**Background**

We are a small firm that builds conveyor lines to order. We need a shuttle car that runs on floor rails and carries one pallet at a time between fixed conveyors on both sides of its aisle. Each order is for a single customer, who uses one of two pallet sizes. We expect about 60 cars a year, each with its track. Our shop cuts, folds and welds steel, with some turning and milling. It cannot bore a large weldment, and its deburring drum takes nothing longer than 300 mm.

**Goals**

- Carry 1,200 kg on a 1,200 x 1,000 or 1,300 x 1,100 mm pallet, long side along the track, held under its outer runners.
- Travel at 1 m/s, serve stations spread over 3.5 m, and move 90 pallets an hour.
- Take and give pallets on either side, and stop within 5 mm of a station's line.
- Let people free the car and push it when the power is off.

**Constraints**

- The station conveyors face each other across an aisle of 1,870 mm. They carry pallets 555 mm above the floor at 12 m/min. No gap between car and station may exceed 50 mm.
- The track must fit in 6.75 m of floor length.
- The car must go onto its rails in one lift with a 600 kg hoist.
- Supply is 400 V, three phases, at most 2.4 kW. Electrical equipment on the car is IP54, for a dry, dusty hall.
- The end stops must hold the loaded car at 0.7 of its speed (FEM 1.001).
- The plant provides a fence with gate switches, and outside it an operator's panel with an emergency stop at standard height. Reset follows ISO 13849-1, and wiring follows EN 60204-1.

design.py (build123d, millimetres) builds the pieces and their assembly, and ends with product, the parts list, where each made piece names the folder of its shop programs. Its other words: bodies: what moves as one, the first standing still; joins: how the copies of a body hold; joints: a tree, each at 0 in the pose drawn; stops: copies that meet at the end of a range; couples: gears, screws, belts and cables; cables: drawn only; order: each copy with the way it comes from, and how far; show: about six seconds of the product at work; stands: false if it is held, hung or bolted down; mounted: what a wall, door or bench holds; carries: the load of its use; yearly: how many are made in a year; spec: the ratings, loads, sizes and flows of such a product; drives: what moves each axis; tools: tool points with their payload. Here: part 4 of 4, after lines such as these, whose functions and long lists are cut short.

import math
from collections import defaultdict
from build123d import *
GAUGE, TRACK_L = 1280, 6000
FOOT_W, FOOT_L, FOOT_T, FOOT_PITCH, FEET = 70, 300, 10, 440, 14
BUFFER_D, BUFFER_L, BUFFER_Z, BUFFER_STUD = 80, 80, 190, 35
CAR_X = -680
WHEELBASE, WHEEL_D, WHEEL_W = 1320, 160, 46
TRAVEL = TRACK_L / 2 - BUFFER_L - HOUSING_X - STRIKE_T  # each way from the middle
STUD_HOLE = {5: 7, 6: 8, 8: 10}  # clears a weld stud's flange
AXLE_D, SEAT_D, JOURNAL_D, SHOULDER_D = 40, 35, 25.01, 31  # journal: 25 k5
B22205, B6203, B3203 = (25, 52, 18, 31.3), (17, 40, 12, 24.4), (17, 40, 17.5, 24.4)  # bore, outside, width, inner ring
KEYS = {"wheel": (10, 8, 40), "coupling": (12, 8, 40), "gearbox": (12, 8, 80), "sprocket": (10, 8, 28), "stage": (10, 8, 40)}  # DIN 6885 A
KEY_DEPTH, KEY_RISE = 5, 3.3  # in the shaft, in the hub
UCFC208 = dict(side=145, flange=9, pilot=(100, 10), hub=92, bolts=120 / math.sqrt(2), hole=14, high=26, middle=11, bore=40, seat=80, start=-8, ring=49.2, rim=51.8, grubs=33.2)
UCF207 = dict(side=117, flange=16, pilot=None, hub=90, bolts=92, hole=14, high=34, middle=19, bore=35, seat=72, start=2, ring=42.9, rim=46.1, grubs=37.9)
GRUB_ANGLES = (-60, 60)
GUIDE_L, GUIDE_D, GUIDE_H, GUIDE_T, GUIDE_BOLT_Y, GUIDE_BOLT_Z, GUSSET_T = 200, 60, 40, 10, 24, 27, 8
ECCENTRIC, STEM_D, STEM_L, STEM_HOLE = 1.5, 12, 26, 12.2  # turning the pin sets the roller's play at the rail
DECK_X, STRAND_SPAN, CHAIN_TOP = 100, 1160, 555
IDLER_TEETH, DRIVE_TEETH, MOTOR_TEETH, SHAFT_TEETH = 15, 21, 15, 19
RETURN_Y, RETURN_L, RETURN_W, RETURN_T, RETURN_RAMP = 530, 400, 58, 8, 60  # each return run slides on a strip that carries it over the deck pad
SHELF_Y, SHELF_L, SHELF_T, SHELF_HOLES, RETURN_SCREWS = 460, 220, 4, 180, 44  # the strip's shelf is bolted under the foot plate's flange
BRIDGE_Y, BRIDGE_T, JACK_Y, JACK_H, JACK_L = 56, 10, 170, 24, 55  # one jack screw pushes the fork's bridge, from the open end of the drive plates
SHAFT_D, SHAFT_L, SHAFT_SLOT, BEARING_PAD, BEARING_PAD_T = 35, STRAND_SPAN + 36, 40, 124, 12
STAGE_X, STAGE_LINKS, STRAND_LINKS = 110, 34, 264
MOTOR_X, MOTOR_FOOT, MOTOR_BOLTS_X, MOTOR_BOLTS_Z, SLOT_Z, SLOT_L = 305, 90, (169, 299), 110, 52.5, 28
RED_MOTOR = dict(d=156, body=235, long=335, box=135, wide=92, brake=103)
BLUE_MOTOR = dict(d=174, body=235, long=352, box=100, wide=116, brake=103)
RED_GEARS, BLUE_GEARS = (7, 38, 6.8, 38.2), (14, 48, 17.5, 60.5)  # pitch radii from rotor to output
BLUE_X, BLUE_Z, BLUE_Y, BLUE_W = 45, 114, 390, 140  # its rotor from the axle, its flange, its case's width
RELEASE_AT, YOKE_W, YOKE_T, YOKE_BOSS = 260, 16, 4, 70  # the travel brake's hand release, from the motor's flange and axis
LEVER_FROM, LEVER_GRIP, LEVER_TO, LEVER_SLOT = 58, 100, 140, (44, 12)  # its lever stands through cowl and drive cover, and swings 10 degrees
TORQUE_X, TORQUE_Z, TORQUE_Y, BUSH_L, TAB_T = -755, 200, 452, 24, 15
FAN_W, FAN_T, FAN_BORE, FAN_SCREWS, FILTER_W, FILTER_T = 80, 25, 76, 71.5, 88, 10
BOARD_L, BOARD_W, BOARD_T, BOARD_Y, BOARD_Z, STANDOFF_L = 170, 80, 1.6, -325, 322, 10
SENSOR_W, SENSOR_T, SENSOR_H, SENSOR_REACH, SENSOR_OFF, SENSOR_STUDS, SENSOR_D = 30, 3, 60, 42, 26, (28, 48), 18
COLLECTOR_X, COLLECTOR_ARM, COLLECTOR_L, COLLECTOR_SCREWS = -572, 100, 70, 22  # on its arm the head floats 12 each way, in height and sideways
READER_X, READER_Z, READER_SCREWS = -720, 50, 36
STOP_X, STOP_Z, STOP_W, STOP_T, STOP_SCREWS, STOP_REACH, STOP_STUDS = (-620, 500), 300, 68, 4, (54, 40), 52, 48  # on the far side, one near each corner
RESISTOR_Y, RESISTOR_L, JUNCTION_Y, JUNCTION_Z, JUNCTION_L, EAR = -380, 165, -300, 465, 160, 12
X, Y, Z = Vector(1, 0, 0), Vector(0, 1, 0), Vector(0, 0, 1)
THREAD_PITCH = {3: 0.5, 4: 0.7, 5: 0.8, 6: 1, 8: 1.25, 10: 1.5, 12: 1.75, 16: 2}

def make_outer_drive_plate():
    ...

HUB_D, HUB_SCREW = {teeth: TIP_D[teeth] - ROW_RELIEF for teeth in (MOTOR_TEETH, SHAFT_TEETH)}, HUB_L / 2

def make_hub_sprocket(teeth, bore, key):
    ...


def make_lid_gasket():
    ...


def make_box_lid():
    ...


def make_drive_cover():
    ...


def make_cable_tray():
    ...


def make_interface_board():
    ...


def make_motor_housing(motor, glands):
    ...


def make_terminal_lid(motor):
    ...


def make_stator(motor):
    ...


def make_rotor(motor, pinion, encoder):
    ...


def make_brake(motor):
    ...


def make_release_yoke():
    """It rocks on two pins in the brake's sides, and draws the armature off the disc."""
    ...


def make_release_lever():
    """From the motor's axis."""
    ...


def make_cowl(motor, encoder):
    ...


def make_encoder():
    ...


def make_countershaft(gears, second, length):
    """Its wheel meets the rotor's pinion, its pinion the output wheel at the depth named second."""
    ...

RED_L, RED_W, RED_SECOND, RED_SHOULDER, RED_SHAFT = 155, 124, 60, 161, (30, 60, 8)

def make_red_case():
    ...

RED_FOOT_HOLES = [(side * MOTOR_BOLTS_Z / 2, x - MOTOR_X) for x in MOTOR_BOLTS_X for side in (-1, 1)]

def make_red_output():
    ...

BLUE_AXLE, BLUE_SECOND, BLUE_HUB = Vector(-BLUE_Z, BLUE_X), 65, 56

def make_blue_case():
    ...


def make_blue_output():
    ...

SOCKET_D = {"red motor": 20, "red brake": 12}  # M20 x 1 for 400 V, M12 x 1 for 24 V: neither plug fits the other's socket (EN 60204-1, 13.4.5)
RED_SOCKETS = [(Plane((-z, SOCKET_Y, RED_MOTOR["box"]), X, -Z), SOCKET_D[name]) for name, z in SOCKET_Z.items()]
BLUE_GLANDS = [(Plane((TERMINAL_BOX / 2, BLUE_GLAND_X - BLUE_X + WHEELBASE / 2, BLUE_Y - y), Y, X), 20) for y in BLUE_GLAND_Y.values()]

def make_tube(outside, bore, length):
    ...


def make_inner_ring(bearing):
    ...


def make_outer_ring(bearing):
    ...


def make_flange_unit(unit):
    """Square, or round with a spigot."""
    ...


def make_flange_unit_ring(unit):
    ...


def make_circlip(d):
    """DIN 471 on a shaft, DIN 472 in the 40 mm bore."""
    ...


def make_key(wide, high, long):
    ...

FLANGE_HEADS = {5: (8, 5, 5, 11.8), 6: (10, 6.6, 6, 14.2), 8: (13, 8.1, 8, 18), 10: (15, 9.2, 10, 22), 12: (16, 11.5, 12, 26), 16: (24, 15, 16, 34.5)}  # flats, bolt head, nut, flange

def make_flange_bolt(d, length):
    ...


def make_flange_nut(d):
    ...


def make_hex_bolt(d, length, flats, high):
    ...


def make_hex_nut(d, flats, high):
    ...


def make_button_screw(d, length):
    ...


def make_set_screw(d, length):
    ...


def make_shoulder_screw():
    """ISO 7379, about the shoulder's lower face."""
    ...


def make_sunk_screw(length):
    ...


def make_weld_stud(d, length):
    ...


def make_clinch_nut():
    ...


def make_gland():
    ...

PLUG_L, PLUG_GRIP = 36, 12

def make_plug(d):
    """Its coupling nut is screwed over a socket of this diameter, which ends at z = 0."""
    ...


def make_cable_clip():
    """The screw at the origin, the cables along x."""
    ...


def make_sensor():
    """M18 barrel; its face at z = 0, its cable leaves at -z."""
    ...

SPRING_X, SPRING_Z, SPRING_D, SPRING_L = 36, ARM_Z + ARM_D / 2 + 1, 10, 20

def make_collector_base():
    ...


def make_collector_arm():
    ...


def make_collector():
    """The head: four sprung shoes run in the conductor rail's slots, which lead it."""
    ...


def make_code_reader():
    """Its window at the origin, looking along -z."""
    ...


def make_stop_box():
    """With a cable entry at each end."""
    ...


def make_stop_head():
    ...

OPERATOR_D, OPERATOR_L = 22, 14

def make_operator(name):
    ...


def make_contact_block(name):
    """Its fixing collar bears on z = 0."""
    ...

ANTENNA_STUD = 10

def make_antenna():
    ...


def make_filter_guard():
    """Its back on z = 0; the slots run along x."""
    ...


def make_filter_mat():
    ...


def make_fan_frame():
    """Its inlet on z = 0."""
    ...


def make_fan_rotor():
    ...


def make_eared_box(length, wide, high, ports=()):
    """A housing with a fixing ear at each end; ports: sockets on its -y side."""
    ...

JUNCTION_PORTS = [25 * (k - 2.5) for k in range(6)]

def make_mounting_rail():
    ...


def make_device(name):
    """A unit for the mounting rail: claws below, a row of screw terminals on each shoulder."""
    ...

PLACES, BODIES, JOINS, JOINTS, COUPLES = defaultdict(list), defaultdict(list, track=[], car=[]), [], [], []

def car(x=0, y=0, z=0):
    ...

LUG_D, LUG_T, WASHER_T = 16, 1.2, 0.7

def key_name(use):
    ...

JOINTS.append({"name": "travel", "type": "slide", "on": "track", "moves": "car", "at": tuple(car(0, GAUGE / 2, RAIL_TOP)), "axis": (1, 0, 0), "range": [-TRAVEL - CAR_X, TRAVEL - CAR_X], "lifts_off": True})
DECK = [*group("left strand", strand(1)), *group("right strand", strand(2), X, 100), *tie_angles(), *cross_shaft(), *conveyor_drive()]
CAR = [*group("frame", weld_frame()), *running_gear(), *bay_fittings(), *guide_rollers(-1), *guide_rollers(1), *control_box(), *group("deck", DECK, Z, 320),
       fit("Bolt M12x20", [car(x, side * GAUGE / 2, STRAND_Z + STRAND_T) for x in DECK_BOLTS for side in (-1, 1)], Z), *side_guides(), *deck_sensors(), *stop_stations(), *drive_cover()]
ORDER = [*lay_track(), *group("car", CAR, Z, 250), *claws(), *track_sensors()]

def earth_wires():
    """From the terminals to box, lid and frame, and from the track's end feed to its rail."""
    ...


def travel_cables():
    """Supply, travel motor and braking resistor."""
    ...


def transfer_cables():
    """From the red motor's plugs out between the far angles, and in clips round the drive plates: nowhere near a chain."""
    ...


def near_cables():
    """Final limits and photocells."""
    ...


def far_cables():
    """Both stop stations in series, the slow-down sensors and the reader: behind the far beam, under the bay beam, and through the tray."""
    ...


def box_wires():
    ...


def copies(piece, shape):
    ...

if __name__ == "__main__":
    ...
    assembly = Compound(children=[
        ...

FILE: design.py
        *copies("Box lid", make_box_lid()),  # Box lid
        *copies("Lid gasket", make_lid_gasket()),  # Lid gasket
        *copies("Drive cover", make_drive_cover()),  # Drive cover
        *copies("Cable tray", make_cable_tray()),  # Cable tray
        *copies("Interface board", make_interface_board()),  # Interface board
        *copies("Motor plug", make_plug(SOCKET_D["red motor"])),  # Motor plug
        *copies("Brake plug", make_plug(SOCKET_D["red brake"])),  # Brake plug
        *copies("Cable clip", make_cable_clip()),  # Cable clip
        *copies("Collector", make_collector()),  # Collector
        *copies("Collector arm", make_collector_arm()),  # Collector arm
        *copies("Collector base", make_collector_base()),  # Collector base
        *copies("Collector spring", make_tube(SPRING_D, SPRING_D - 2.4, SPRING_L)),  # Collector spring
        *copies("Code reader", make_code_reader()),  # Code reader
        *copies("Stop box", make_stop_box()),  # Stop box
        *copies("Stop head", make_stop_head()),  # Stop head
        *copies("Stop button", make_operator("Stop button")),  # Stop button
        *copies("Switch handle", make_operator("Switch handle")),  # Switch handle
        *copies("Stop contacts", make_contact_block("Stop button")),  # Stop contacts
        *copies("Main switch", make_contact_block("Switch handle")),  # Main switch
        *copies("Antenna", make_antenna()),  # Antenna
        *copies("Mounting rail", make_mounting_rail()),  # Mounting rail
        *copies("Clinch nut", make_clinch_nut()),  # Clinch nut
        *copies("Fan frame", make_fan_frame()),  # Fan frame
        *copies("Fan rotor", make_fan_rotor()),  # Fan rotor
        *copies("Filter guard", make_filter_guard()),  # Filter guard
        *copies("Filter mat", make_filter_mat()),  # Filter mat
        *copies("Bay drive plate", make_outer_drive_plate()),  # Bay drive plate
        *copies("Motor sprocket", make_hub_sprocket(MOTOR_TEETH, RED_SHAFT[0], RED_SHAFT[2])),  # Motor sprocket
        *copies("Shaft sprocket", make_hub_sprocket(SHAFT_TEETH, SHAFT_D, KEYS["stage"][0])),  # Shaft sprocket
        *copies("Travel gearbox", make_blue_case()),  # Travel gearbox
        *copies("Travel output", make_blue_output()),  # Travel output
        *copies("Travel countershaft", make_countershaft(BLUE_GEARS, BLUE_SECOND, BLUE_W)),  # Travel countershaft
        *copies("Travel motor housing", make_motor_housing(BLUE_MOTOR, BLUE_GLANDS)),  # Travel motor housing
        *copies("Travel terminal lid", make_terminal_lid(BLUE_MOTOR)),  # Travel terminal lid
        *copies("Travel stator", make_stator(BLUE_MOTOR)),  # Travel stator
        *copies("Travel rotor", make_rotor(BLUE_MOTOR, BLUE_GEARS[0], encoder=True)),  # Travel rotor
        *copies("Travel brake", make_brake(BLUE_MOTOR)),  # Travel brake
        *copies("Travel cowl", make_cowl(BLUE_MOTOR, encoder=True)),  # Travel cowl
        *copies("Transfer gearbox", make_red_case()),  # Transfer gearbox
        *copies("Transfer output", make_red_output()),  # Transfer output
        *copies("Transfer countershaft", make_countershaft(RED_GEARS, RED_SECOND, 130)),  # Transfer countershaft
        *copies("Transfer motor housing", make_motor_housing(RED_MOTOR, RED_SOCKETS)),  # Transfer motor housing
        *copies("Transfer terminal lid", make_terminal_lid(RED_MOTOR)),  # Transfer terminal lid
        *copies("Transfer stator", make_stator(RED_MOTOR)),  # Transfer stator
        *copies("Transfer rotor", make_rotor(RED_MOTOR, RED_GEARS[0], encoder=False)),  # Transfer rotor
        *copies("Transfer brake", make_brake(RED_MOTOR)),  # Transfer brake
        *copies("Transfer cowl", make_cowl(RED_MOTOR, encoder=False)),  # Transfer cowl
        *copies("Travel encoder", make_encoder()),  # Travel encoder
        *copies("Release yoke", make_release_yoke()),  # Release yoke
        *copies("Release lever", make_release_lever()),  # Release lever
        *copies("Torque bush", make_tube(24, 17, BUSH_L - 1)),  # Torque bush
        *copies("Torque sleeve", make_tube(17, 12.5, BUSH_L)),  # Torque sleeve
        *copies("Wheel unit housing", make_flange_unit(UCFC208)),  # Wheel unit housing
        *copies("Wheel unit ring", make_flange_unit_ring(UCFC208)),  # Wheel unit ring
        *copies("Shaft unit housing", make_flange_unit(UCF207)),  # Shaft unit housing
        *copies("Shaft unit ring", make_flange_unit_ring(UCF207)),  # Shaft unit ring
        *copies("Wheel bearing inner ring", make_inner_ring(B22205)),  # Wheel bearing inner ring
        *copies("Wheel bearing outer ring", make_outer_ring(B22205)),  # Wheel bearing outer ring
        *copies("Roller bearing inner ring", make_inner_ring(B6203)),  # Roller bearing inner ring
        *copies("Roller bearing outer ring", make_outer_ring(B6203)),  # Roller bearing outer ring
        *copies("Idler bearing inner ring", make_inner_ring(B3203)),  # Idler bearing inner ring
        *copies("Idler bearing outer ring", make_outer_ring(B3203)),  # Idler bearing outer ring
        *copies("Circlip 17", make_circlip(17)),  # Circlip 17
        *copies("Circlip 35", make_circlip(35)),  # Circlip 35
        *copies("Circlip 40", make_circlip(40)),  # Circlip 40
        *copies("Key 10x8x40", make_key(*KEYS["wheel"])),  # Key 10x8x40
        *copies("Key 12x8x40", make_key(*KEYS["coupling"])),  # Key 12x8x40
        *copies("Key 12x8x80", make_key(*KEYS["gearbox"])),  # Key 12x8x80
        *copies("Key 10x8x28", make_key(*KEYS["sprocket"])),  # Key 10x8x28
        *copies("Bolt M6x40", make_flange_bolt(6, 40)),  # Bolt M6x40
        *copies("Bolt M8x20", make_flange_bolt(8, 20)),  # Bolt M8x20
        *copies("Bolt M8x25", make_flange_bolt(8, 25)),  # Bolt M8x25
        *copies("Bolt M10x20", make_flange_bolt(10, 20)),  # Bolt M10x20
        *copies("Bolt M10x25", make_flange_bolt(10, 25)),  # Bolt M10x25
        *copies("Bolt M12x20", make_flange_bolt(12, 20)),  # Bolt M12x20
        *copies("Bolt M12x25", make_flange_bolt(12, 25)),  # Bolt M12x25
        *copies("Bolt M12x30", make_flange_bolt(12, 30)),  # Bolt M12x30
        *copies("Bolt M12x40", make_flange_bolt(12, 40)),  # Bolt M12x40
        *copies("Nut M5", make_flange_nut(5)),  # Nut M5
        *copies("Nut M6", make_flange_nut(6)),  # Nut M6
        *copies("Nut M8", make_flange_nut(8)),  # Nut M8
        *copies("Nut M12", make_flange_nut(12)),  # Nut M12
        *copies("Nut M16", make_flange_nut(16)),  # Nut M16
        *copies("Stud M5x10", make_weld_stud(5, 10)),  # Stud M5x10
        *copies("Stud M6x12", make_weld_stud(6, 12)),  # Stud M6x12
        *copies("Stud M8x16", make_weld_stud(8, 16)),  # Stud M8x16
        *copies("Stud M8x20", make_weld_stud(8, 20)),  # Stud M8x20
        *copies("Flag screw", make_button_screw(8, 30)),  # Flag screw
        *copies("Jack screw", make_hex_bolt(8, JACK_L, 13, 5.3)),  # Jack screw
        *copies("Shoulder screw", make_shoulder_screw()),  # Shoulder screw
        *copies("Locknut M8", make_hex_nut(8, 13, 6.8)),  # Locknut M8
        *copies("Set screw M8x8", make_set_screw(8, 8)),  # Set screw M8x8
        *copies("Set screw M6x10", make_set_screw(6, 10)),  # Set screw M6x10
        *copies("Strip screw", make_sunk_screw(20)),  # Strip screw
        *copies("Return screw", make_sunk_screw(RETURN_T + SHELF_T)),  # Return screw
        *copies("Stop screw", make_sunk_screw(10)),  # Stop screw
        *copies("Screw M4x10", make_button_screw(4, 10)),  # Screw M4x10
        *copies("Screw M4x20", make_button_screw(4, 20)),  # Screw M4x20
        *copies("Lid screw", make_button_screw(5, 10)),  # Lid screw
        *copies("Board screw", make_button_screw(3, 6)),  # Board screw
        *copies("Stand-off", make_tube(4.2, 3, STANDOFF_L)),  # Stand-off
        *copies("Cable gland", make_gland()),  # Cable gland
        *copies("Gland locknut", make_hex_nut(16, 22, 5)),  # Gland locknut
        *copies("Earth lug", make_tube(LUG_D, STUD_HOLE[6], LUG_T)),  # Earth lug
        *copies("Toothed washer", make_tube(11, 6.4, WASHER_T)),  # Toothed washer
        *copies("Photocell", make_sensor()),  # Photocell
        *copies("Limit sensor", make_sensor()),  # Limit sensor
        *copies("Slow sensor", make_sensor()),  # Slow sensor
        *copies("Sensor nut", make_hex_nut(SENSOR_D, 24, 4)),  # Sensor nut
        *copies("Junction box", make_eared_box(JUNCTION_L, 30, 40, JUNCTION_PORTS)),  # Junction box
        *copies("Braking resistor", make_eared_box(RESISTOR_L, 40, 20)),  # Braking resistor
        *copies("Terminal row", make_device("Terminal row")),  # Terminal row
        *copies("Circuit breaker", make_device("Circuit breaker")),  # Circuit breaker
        *copies("Contactor", make_device("Contactor")),  # Contactor
        *copies("Power supply", make_device("Power supply")),  # Power supply
        *copies("Safety relay", make_device("Safety relay")),  # Safety relay
        *copies("Controller", make_device("Controller")),  # Controller
        *copies("Travel inverter", make_device("Travel inverter")),  # Travel inverter
        *copies("Transfer inverter", make_device("Transfer inverter")),  # Transfer inverter
    ])

# ================================================================ product
BLUE, NAVY, GREY, RED, ZINC = "#2433c8 paint", "#0a0a8c paint", "#c4c4c4 paint", "#c40d0d paint", "zinc steel"
S235, C45, DC01 = "mild steel S235", "steel C45", "steel DC01"


def made(material, finish, *names):
    return {name: {"folder": name.lower().replace(" ", "_"), "material": material, "finish": finish} for name in names}


def bought(sold_as, material, finish, grams=None, *threads, **more):
    return {"bought": sold_as, "material": material, "finish": finish, **({"grams": grams} if grams else {}), **({"threads": list(threads)} if threads else {}), **more}


def thread(d, start, end, male=False, pitch=None):
    return {"male": male, "d": d, "pitch": pitch or THREAD_PITCH[d], "from": start, "to": end}


def gear_motor_parts(name, sold_as, paint, grams, case_threads=(), output_threads=(), socket_threads=()):
    kinds = {"gearbox": ("cast iron", paint), "motor housing": ("aluminium", paint), "stator": ("electrical steel and copper", "copper"), "brake": ("steel", ZINC), "cowl": ("steel", paint),
             "terminal lid": ("aluminium", paint), "rotor": ("steel", "steel"), "countershaft": ("steel", "steel"), "output": ("steel", "steel")}
    threads = {"gearbox": case_threads, "output": output_threads, "motor housing": socket_threads}
    return {f"{name} {part}": bought(sold_as, *kind, mass, *threads.get(part, ())) for (part, kind), mass in zip(kinds.items(), grams)}


def flange_unit_parts(name, size, unit, paint, housing_grams, ring_grams):
    sold_as = f"four-bolt flange ball bearing {size}, shaft {unit['bore']}, locked by two grub screws M8"
    at = lambda d, angle: tuple(Vector(d / 2, 0, unit["grubs"]).rotate(Axis.Z, angle))
    return {f"{name} housing": bought(sold_as, "cast iron", paint, housing_grams),
            f"{name} ring": bought(sold_as, "bearing steel 100Cr6", "steel", ring_grams, *[thread(8, at(unit["rim"], angle), at(unit["bore"], angle)) for angle in GRUB_ANGLES])}


TRAVEL_UNIT = "parallel-shaft gearbox 11.9:1, hollow shaft 40, with brake motor 90L 400 V 1.5 kW 1420 rpm IP54, brake 24 V 8 N m with hand release, encoder 1024"  # the brake asks 1185 N of the driven wheels, which carry 7.4 kN
TRANSFER_UNIT = "helical gearbox 30.5:1, foot-mounted, shaft 30, with brake motor 80 400 V 0.75 kW 1400 rpm IP54, brake 24 V 8 N m, sockets M20 for the motor and M12 for the brake"
FAN_UNIT = "cabinet fan 80 x 80 x 25, 24 V 2.4 W, 64 m3/h, M4 inserts"
FILTER_UNIT = "fan filter 80 x 80 with mat G4, IP54"
CONDUCTOR_UNIT = "conductor rail, 4 poles, 400 V 25 A, IP2X, with end feed and end cap"
COLLECTOR_UNIT = "current collector on a sprung arm with ball joints, float 12 each way, 4 sprung carbon shoes, 400 V 25 A"
TRAVEL_RATIO, TRANSFER_RATIO = (g[1] / g[0] * g[3] / g[2] for g in (BLUE_GEARS, RED_GEARS))
TRAVEL_FORCE = 10.1 * TRAVEL_RATIO * 0.96 / (WHEEL_D / 2000)  # N, from the motor's 10.1 N m
TRANSFER_TORQUE = 5.1 * TRANSFER_RATIO * SHAFT_TEETH / MOTOR_TEETH * 0.93  # N m, from the motor's 5.1 N m
PAYLOAD = 1200
FLANGE_BOLTS = [(6, 40), (8, 20), (8, 25), (10, 20), (10, 25), (12, 20), (12, 25), (12, 30), (12, 40)]
WELD_STUDS = [(5, 10), (6, 12), (8, 16), (8, 20)]

product = {
    "name": "Rail-guided pallet shuttle",
    "yearly": 60,
    "pieces": {
        **made(S235, ZINC, "Rail foot", "Rail clip", "Left flag", "Right flag", "Slow flag", "Head plate", "Return shelf", "Tension slide", "Slide bridge", "Motor lifter", "Guide bracket", "Sensor bracket", "Collector bracket", "Reader bracket", "Stop bracket"),
        **made("structural steel S355", "#b0b0c4 paint", "Buffer post", "Post rib"),
        **made(S235, BLUE, "Side beam", "End beam", "Bay beam", "Beam cap", "Outer cheek", "Inner cheek", "End plate", "Guide end plate", "Strike pad", "Deck pad", "Torque tab", "Guide angle", "Guide gusset", "Rail claw"),
        **made(S235, NAVY, "Strand plate", "Strand foot plate", "Guide bar", "Outer drive plate"),
        **made(S235, GREY, "Inner drive plate", "Bearing pad", "Jack block", "Tie angle", "Upper motor angle", "Lower motor angle", "Side guide", "Flare plate", "Box rim"),
        "Bay drive plate": {"folder": "outer_drive_plate", "material": S235, "finish": GREY},
        **made(C45, "steel", "Wheel", "Drive axle", "Half axle", "Idler axle", "Coupling", "Guide roller", "Cross shaft", "Idler sprocket", "Drive sprocket"),
        "Eccentric pin": {"folder": "eccentric_pin", "material": C45, "finish": "steel", "threads": [thread(STEM_D, (0, 0, GUIDE_T - 2), (0, 0, STEM_L), True)]},
        **made("free-cutting steel 11SMnPb30", "blackened steel", "Spacer", "Idler pin", "Idler sleeve"),
        **made("HDPE", "dark grey plastic", "Wear strip", "Return strip"),  # UHMW polyethylene
        **made(DC01, GREY, "Box shell", "Box end"),
        **made(DC01, BLUE, "Box lid", "Drive cover", "Cable tray"),
        **made("FR4", "green", "Interface board"),
        "Rail": bought("light rail 12 kg/m GB/T 11264, Q235, 6 m length with square ends", S235, "#b4b2ac steel"),
        "Buffer": bought("polyurethane buffer JHQ-A-2 80 x 80, stud M16", "polyurethane foam on a steel stud", "#a80810 plastic", 330, thread(16, (0, 0, 0), (0, 0, -BUFFER_STUD), True)),
        "Conductor rail": bought(CONDUCTOR_UNIT, "PVC", "grey plastic"),
        "Conductor cap": bought(CONDUCTOR_UNIT, "PVC", "grey plastic"),
        "Conductor bar": bought(CONDUCTOR_UNIT, "copper", "copper"),
        "Conductor hanger": bought("hammer-on flange clip with conductor rail holder", "PA6", "grey plastic"),
        "Code tape": bought("self-adhesive barcode tape 28 mm", "PET", "white plastic"),
        **gear_motor_parts("Travel", TRAVEL_UNIT, BLUE, (13500, 3600, 7600, 1500, 600, 200, 4300, 1400, 3600), output_threads=[thread(8, (BLUE_HUB / 2, 0, 10), (AXLE_D / 2 + KEY_RISE, 0, 10))]),
        "Travel encoder": bought(TRAVEL_UNIT, "aluminium", "black paint", 250),
        "Release yoke": bought(TRAVEL_UNIT, "steel", ZINC, None, thread(8, (YOKE_BOSS, 0, RELEASE_AT), (LEVER_FROM - 2, 0, RELEASE_AT))),
        "Release lever": bought("screw-in lever M8 with grip, for the hand release of a motor brake", "steel", "blackened steel", 45, thread(8, (0, 0, LEVER_FROM), (0, 0, YOKE_BOSS), True)),
        "Torque bush": bought(TRAVEL_UNIT, "rubber", "black rubber"),
        "Torque sleeve": bought(TRAVEL_UNIT, "steel", "steel"),
        **gear_motor_parts("Transfer", TRANSFER_UNIT, RED, (8200, 2700, 4900, 1500, 400, 200, 2700, 800, 2000), [thread(10, (x, -MOTOR_FOOT, z), (x, 20 - MOTOR_FOOT, z)) for x, z in RED_FOOT_HOLES],
                           socket_threads=[thread(d, tuple(socket.origin - Z * 6), tuple(socket.origin - Z * 20), True, 1) for socket, d in RED_SOCKETS]),
        "Motor plug": bought("keyed circular plug, 4 poles, 630 V 16 A, coupling nut M20 x 1, IP67", "zinc", "black plastic", 45, thread(SOCKET_D["red motor"], (0, 0, -PLUG_GRIP), (0, 0, 0), pitch=1)),
        "Brake plug": bought("keyed circular plug M12 A, 3 poles, 60 V 4 A, coupling nut M12 x 1, IP67", "zinc", "black plastic", 18, thread(SOCKET_D["red brake"], (0, 0, -PLUG_GRIP), (0, 0, 0), pitch=1)),
        "Conveyor chain": bought(f"roller chain 10B-2, duplex, straight plates, {STRAND_LINKS} pitches", "steel", "#6e6c68 steel", 8200),
        "Motor chain": bought(f"roller chain 10B-2, duplex, {STAGE_LINKS} pitches", "steel", "#6e6c68 steel", 1000),  # 3.8 kN at the rated torque: 28 MPa in its joints, a twelfth of its breaking load
        "Motor sprocket": bought("duplex sprocket 10B-2, 15 teeth, bore 30, keyway 8", C45, "#3a9c98 paint", 800, thread(6, (HUB_D[MOTOR_TEETH] / 2, 0, HUB_SCREW), (RED_SHAFT[0] / 2 + KEY_RISE, 0, HUB_SCREW))),
        "Shaft sprocket": bought("duplex sprocket 10B-2, 19 teeth, bore 35, keyway 10", C45, "steel", 1430, thread(6, (HUB_D[SHAFT_TEETH] / 2, 0, HUB_SCREW), (SHAFT_D / 2 + KEY_RISE, 0, HUB_SCREW))),
        **flange_unit_parts("Wheel unit", "UCFC208 with spigot 100", UCFC208, "#2a3c8c paint", 1620, 280),
        **flange_unit_parts("Shaft unit", "UCF207", UCF207, "grey paint", 1280, 220),
        **{f"Wheel bearing {ring} ring": bought("self-aligning spherical roller bearing 22205-ZZ, 25 x 52 x 18, greased", "bearing steel 100Cr6", "steel", grams) for ring, grams in (("inner", 50), ("outer", 110))},  # rollers, as a pallet that crosses the chains' ends puts its whole weight on the wheels of one rail
        **{f"Roller bearing {ring} ring": {"bought": "BEARING 6203"} for ring in ("inner", "outer")},
        **{f"Idler bearing {ring} ring": bought("double-row ball bearing 3203-2RS, 17 x 40 x 17.5", "bearing steel 100Cr6", "steel", grams) for ring, grams in (("inner", 30), ("outer", 66))},
        **{f"Circlip {d}": bought(sold_as, "spring steel", "blackened steel") for d, sold_as in ((17, "shaft circlip DIN 471 17 x 1"), (35, "shaft circlip DIN 471 35 x 1.5"), (40, "bore circlip DIN 472 40 x 1.75"))},
        **{key_name(use): bought("parallel key DIN6885 A {} x {} x {}".format(*size), C45, "steel") for use, size in KEYS.items()},
        **{f"Bolt M{d}x{long}": bought(f"serrated hex flange bolt M{d} x {long}, class 8.8, zinc plated, DIN 6921", "steel, class 8.8", ZINC, None, thread(d, (0, 0, 0), (0, 0, -long), True)) for d, long in FLANGE_BOLTS},
        **{f"Nut M{d}": bought(f"serrated flange nut M{d}, class 8, zinc plated, DIN 6923", "steel, class 8", "#a80810 paint" if d == 16 else ZINC, None, thread(d, (0, 0, 0), (0, 0, FLANGE_HEADS[d][2]))) for d in (5, 6, 8, 12, 16)},
        **{f"Stud M{d}x{long}": bought(f"weld stud M{d} x {long}, ISO 13918 PT, steel 4.8", S235, "steel", None, thread(d, (0, 0, 1), (0, 0, long), True)) for d, long in WELD_STUDS},
        # Set screws, flag screws, shoulder screws, strip screws and return screws go in with medium thread locker.
        **{name: {"bought": sold_as} for name, sold_as in (
            ("Flag screw", "ISO7380 M8x30"), ("Jack screw", "ISO4017 M8x55"), ("Locknut M8", "ISO4032 M8"), ("Set screw M8x8", "ISO4026 M8x8"), ("Set screw M6x10", "ISO4026 M6x10"), ("Strip screw", "ISO10642 M4x20"), ("Return screw", "ISO10642 M4x12"), ("Stop screw", "ISO10642 M4x10"),
            ("Screw M4x10", "ISO7380 M4x10"), ("Screw M4x20", "ISO7380 M4x20"), ("Lid screw", "ISO7380 M5x10"), ("Board screw", "ISO7380 M3x6"), ("Clinch nut", "CLINCH M4"), ("Stand-off", "STANDOFF M3x10"), ("Cable gland", "GLAND M16"))},
        "Gland locknut": bought("gland locknut M16 x 1.5", "PA6", "light grey plastic", None, thread(16, (0, 0, 0), (0, 0, 5), pitch=1.5)),
        "Shoulder screw": bought("shoulder screw ISO 7379 10 x 10, M8, 12.9", "steel, class 12.9", "blackened steel", None, thread(8, (0, 0, 0), (0, 0, -13), True)),
        "Lid gasket": bought("self-adhesive EPDM foam tape 12 x 3, pierced at the screws", "foam", "black rubber"),
        "Filter guard": bought(FILTER_UNIT, "ABS V0", "light grey plastic", 25),
        "Filter mat": bought(FILTER_UNIT, "felt", "white felt", 2),
        "Cable clip": bought("nylon P-clip 14 mm, M6", "PA6", "black plastic"),
        "Earth lug": bought("ring terminal M6, 4 mm2, protective earth", "copper", "tin"),
        "Toothed washer": bought("toothed lock washer DIN 6798 A, M6", "spring steel", ZINC),
        "Fan frame": bought(FAN_UNIT, "PBT-GF30", "black plastic", 45, *[thread(4, (a * FAN_SCREWS / 2, b * FAN_SCREWS / 2, 0), (a * FAN_SCREWS / 2, b * FAN_SCREWS / 2, 10)) for a in (-1, 1) for b in (-1, 1)]),
        "Fan rotor": bought(FAN_UNIT, "PBT-GF30", "dark grey plastic", 30),
        "Photocell": bought("diffuse photocell M18, range 300 mm, 24 V 30 mA, PNP, IP67", "brass", "chrome", 55, thread(SENSOR_D, (0, 0, -1), (0, 0, -54), True, 1)),
        "Limit sensor": bought("inductive safety sensor M18, range 12 mm, 24 V 30 mA, 2 outputs that open over steel, PL d, IP67", "brass", "chrome", 55, thread(SENSOR_D, (0, 0, -1), (0, 0, -54), True, 1)),
        "Slow sensor": bought("inductive sensor M18, range 12 mm, 24 V 15 mA, PNP, NC, IP67", "brass", "chrome", 55, thread(SENSOR_D, (0, 0, -1), (0, 0, -54), True, 1)),
        "Sensor nut": bought("thin nut M18 x 1", "brass", "chrome", None, thread(SENSOR_D, (0, 0, 0), (0, 0, 4), pitch=1)),
        "Junction box": bought("sensor junction box, 6 M12 sockets, one capped, 24 V, IP67", "PA6", "black plastic", 190),
        "Code reader": bought("barcode positioning reader, 24 V 3 W, RS-485, IP65", "zinc", "red paint", 180, *[thread(4, (a * READER_SCREWS / 2, 24, 0), (a * READER_SCREWS / 2, 24, 10)) for a in (-1, 1)]),
        "Collector": bought(COLLECTOR_UNIT, "PA6-GF30 and carbon", "black plastic", 90),
        "Collector arm": bought(COLLECTOR_UNIT, "steel", ZINC, 60),
        "Collector spring": bought(COLLECTOR_UNIT, "spring steel", ZINC, 3),
        "Collector base": bought(COLLECTOR_UNIT, "PA6-GF30", "black plastic", 55, *[thread(4, (0, a * COLLECTOR_SCREWS / 2, 0), (0, a * COLLECTOR_SCREWS / 2, 10)) for a in (-1, 1)]),
        "Stop box": bought("emergency stop in a box with M4 inserts, 40 mm head, 2 NC, IP65", "ABS", "yellow plastic", 125, *[thread(4, (a * STOP_SCREWS[0] / 2, b * STOP_SCREWS[1] / 2, 0), (a * STOP_SCREWS[0] / 2, b * STOP_SCREWS[1] / 2, 10)) for a in (-1, 1) for b in (-1, 1)]),
        "Stop head": bought("emergency stop in a box with M4 inserts, 40 mm head, 2 NC, IP65", "PA6", "red plastic", 14),
        **{name: bought(sold_as, "PA6", finish, 28, thread(OPERATOR_D, (0, 0, 0), (0, 0, -OPERATOR_L), True, 1.5)) for name, sold_as, finish in (
            ("Stop button", "emergency stop operator 22, 40 mm head, twist to release, IP65", "red plastic"),
            ("Switch handle", "lockable rotary handle 22, 0-1, IP65", "black plastic"))},
        **{name: bought(sold_as, "PA6 V0", "dark grey plastic", grams, thread(OPERATOR_D, (0, 0, 0), (0, 0, -OPERATOR_L), pitch=1.5)) for name, sold_as, grams in (
            ("Stop contacts", "fixing collar 22 with contact blocks 2 NC, 24 V 3 A", 32),
            ("Main switch", "cam switch-disconnector with fixing collar 22, 3 poles, 400 V 16 A", 80))},
        "Antenna": bought("puck antenna 2.4 and 5 GHz, stud M16, coaxial lead, IP67", "ASA", "black plastic", 40, thread(16, (0, 0, 0), (0, 0, -ANTENNA_STUD), True, 1.5)),
        "Braking resistor": bought("aluminium-housed braking resistor 400 ohm 200 W, IP54", "aluminium", "aluminium", 330),
        "Mounting rail": bought("mounting rail EN 60715, 35 x 7.5", "steel", ZINC),
        "Terminal row": bought("rail terminals 4 mm2, 3 poles and earth", "PA6 V0", "grey plastic", 50),
        "Circuit breaker": bought("circuit breaker, 3 poles, 400 V C10", "PA6 V0", "white plastic", 330),
        "Contactor": bought("contactor, 3 poles, 400 V 12 A, mirror contact, coil 24 V", "PA6 V0", "dark grey plastic", 480),
        "Power supply": bought("rail power supply 400 V to 24 V 5 A", "aluminium", "aluminium", 560),
        "Safety relay": bought("configurable safety relay 24 V, 3 two-channel inputs, monitored reset and feedback, inputs for a trip and for a timed override of the limits, 4 contacts 6 A", "PA6 V0", "yellow plastic", 190),
        "Controller": bought("PLC 24 V, 12 inputs, 8 outputs, RS-485, radio link with antenna socket", "PC-ABS V0", "dark grey plastic", 380),

        "Travel inverter": bought("frequency inverter 400 V 1.5 kW 4.1 A, encoder input, brake chopper, slow-down and limit inputs, safe torque off", "aluminium heat sink with fan, PC-ABS cover", "dark grey plastic", 1100),
        "Transfer inverter": bought("frequency inverter 400 V 0.75 kW 2.3 A, safe torque off", "aluminium heat sink with fan, PC-ABS cover", "dark grey plastic", 900)},
    "bodies": BODIES,
    "joins": JOINS,
    "joints": JOINTS,  # the travel is given from buffer to buffer; the controller keeps clear of the limit flags
    "couples": COUPLES,
    "stops": [{"joint": "travel", "at": -TRAVEL - CAR_X, "between": ["Strike pad-1", "Buffer-1"]}, {"joint": "travel", "at": TRAVEL - CAR_X, "between": ["Strike pad-2", "Buffer-2"]}],
    "drives": [{"joint": "travel", "by": ["Travel stator-1", "Travel rotor-1"], "rated": round(TRAVEL_FORCE), "peak": round(1.5 * TRAVEL_FORCE), "speed": 1000, "brake": True},
               {"joint": "transfer", "by": ["Transfer stator-1", "Transfer rotor-1"], "rated": round(TRANSFER_TORQUE), "peak": round(1.5 * TRANSFER_TORQUE), "speed": 217, "brake": True}],
    "tools": [{"on": "Wear strip-1", "at": tuple(car(DECK_X, 0, CHAIN_TOP)), "payload_kg": PAYLOAD}],
    "carries": [{"on": ["Conveyor chain-1", "Conveyor chain-2"], "newtons": round(9.81 * PAYLOAD)}],
    # 400 V, three phases and earth, 10 A: end feed, conductor rail, collector, cable 4G1.5, terminals, main switch, breaker, contactor, both inverters.
    #   Travel motor 3.5 A (5.3 peak) and transfer motor 1.9 A (2.9 peak): each from its inverter by a shielded cable 4G1.5. The controller never runs both at once.
    #   Encoder and braking resistor: travel inverter, which ramps at 0.5 m/s2; that asks a grip of 0.11 of the driven wheels, loaded or empty.
    #   Earth: from the terminals to a stud each on box, lid and frame, to the mounting rail, and in each motor cable; from the end feed to the near rail.
    # 24 V, 5 A: power supply behind the breaker, to controller, safety relay and interface board (fused at 4 A).
    #   Brake coils, 1.05 A each: the board's two transistors, fed through a contact of the safety relay; a 22 V clamp lets each brake close in 0.05 s.
    #   Fan 0.1 A: a plug on the board.
    #   Two slow-down sensors: the board, and on to the controller and straight to the travel inverter, which keeps to 0.25 m/s toward the buffer until the flag is passed again.
    #   Barcode reader and inverters: the controller's RS-485. Orders and the stations' handshake: its radio, by the antenna on the lid.
    #   Three emergency stops in series, 2 NC each, and both final limits: safety relay. It opens safe torque off on both inverters, drops the contactor, whose mirror
    #     contact it watches, and closes both brakes, until it is reset. The controller trips it too, if the barcode shows the car above its braking curve.
    # The operator's panel stands outside the fence, in a cabinet of its own, with the stop at the 0.6 m of ISO 13850, the gate switches' relay, reset button, override key and jog buttons.
    #   Its stop and the gates cut the end feed. Nothing on the car resets it (ISO 13849-1, 5.2.2).
    #   Reset: with the gates shut, one press restores the end feed. A second comes by radio, and the controller pulses the safety relay's monitored reset input.
    #   Off a final limit: while key and jog button are held, the controller holds the relay's override input. For 10 s at most the relay then passes over the open limit, never over a stop,
    #     and names that limit to the travel inverter, which runs only away from it, at 0.05 m/s: the whole overtravel of 140 takes 3 s.
    #   Without power: the lever on the drive cover lifts the travel brake, and the car is pushed.
    "cables": [*travel_cables(), *transfer_cables(), *near_cables(), *far_cables(), *earth_wires(), *box_wires()],
    "order": ORDER,
    "show": [{"move": {"transfer": 720}, "seconds": 1.5, "steady": True}, {"move": {"travel": 2400}, "seconds": 3}, {"move": {"transfer": 0}, "seconds": 1.5, "steady": True}, {"move": {"travel": 0}, "seconds": 2.5}],
    "stands": False,  # the feet are anchored to the floor, inside the plant's fence: chains and axles run unguarded
    "mounted": [f"Rail foot-{k + 1}" for k in range(2 * FEET)],
    "spec": {"grams": 670000, "volts": 400, "watts": 2400, "ip": 54,
             "loads": [{"on": "Buffer post-1", "newtons": 42000, "way": (-1, 0, 0), "at": (-TRACK_L / 2, -GAUGE / 2, BUFFER_Z)}]},  # the buffer's end force
}
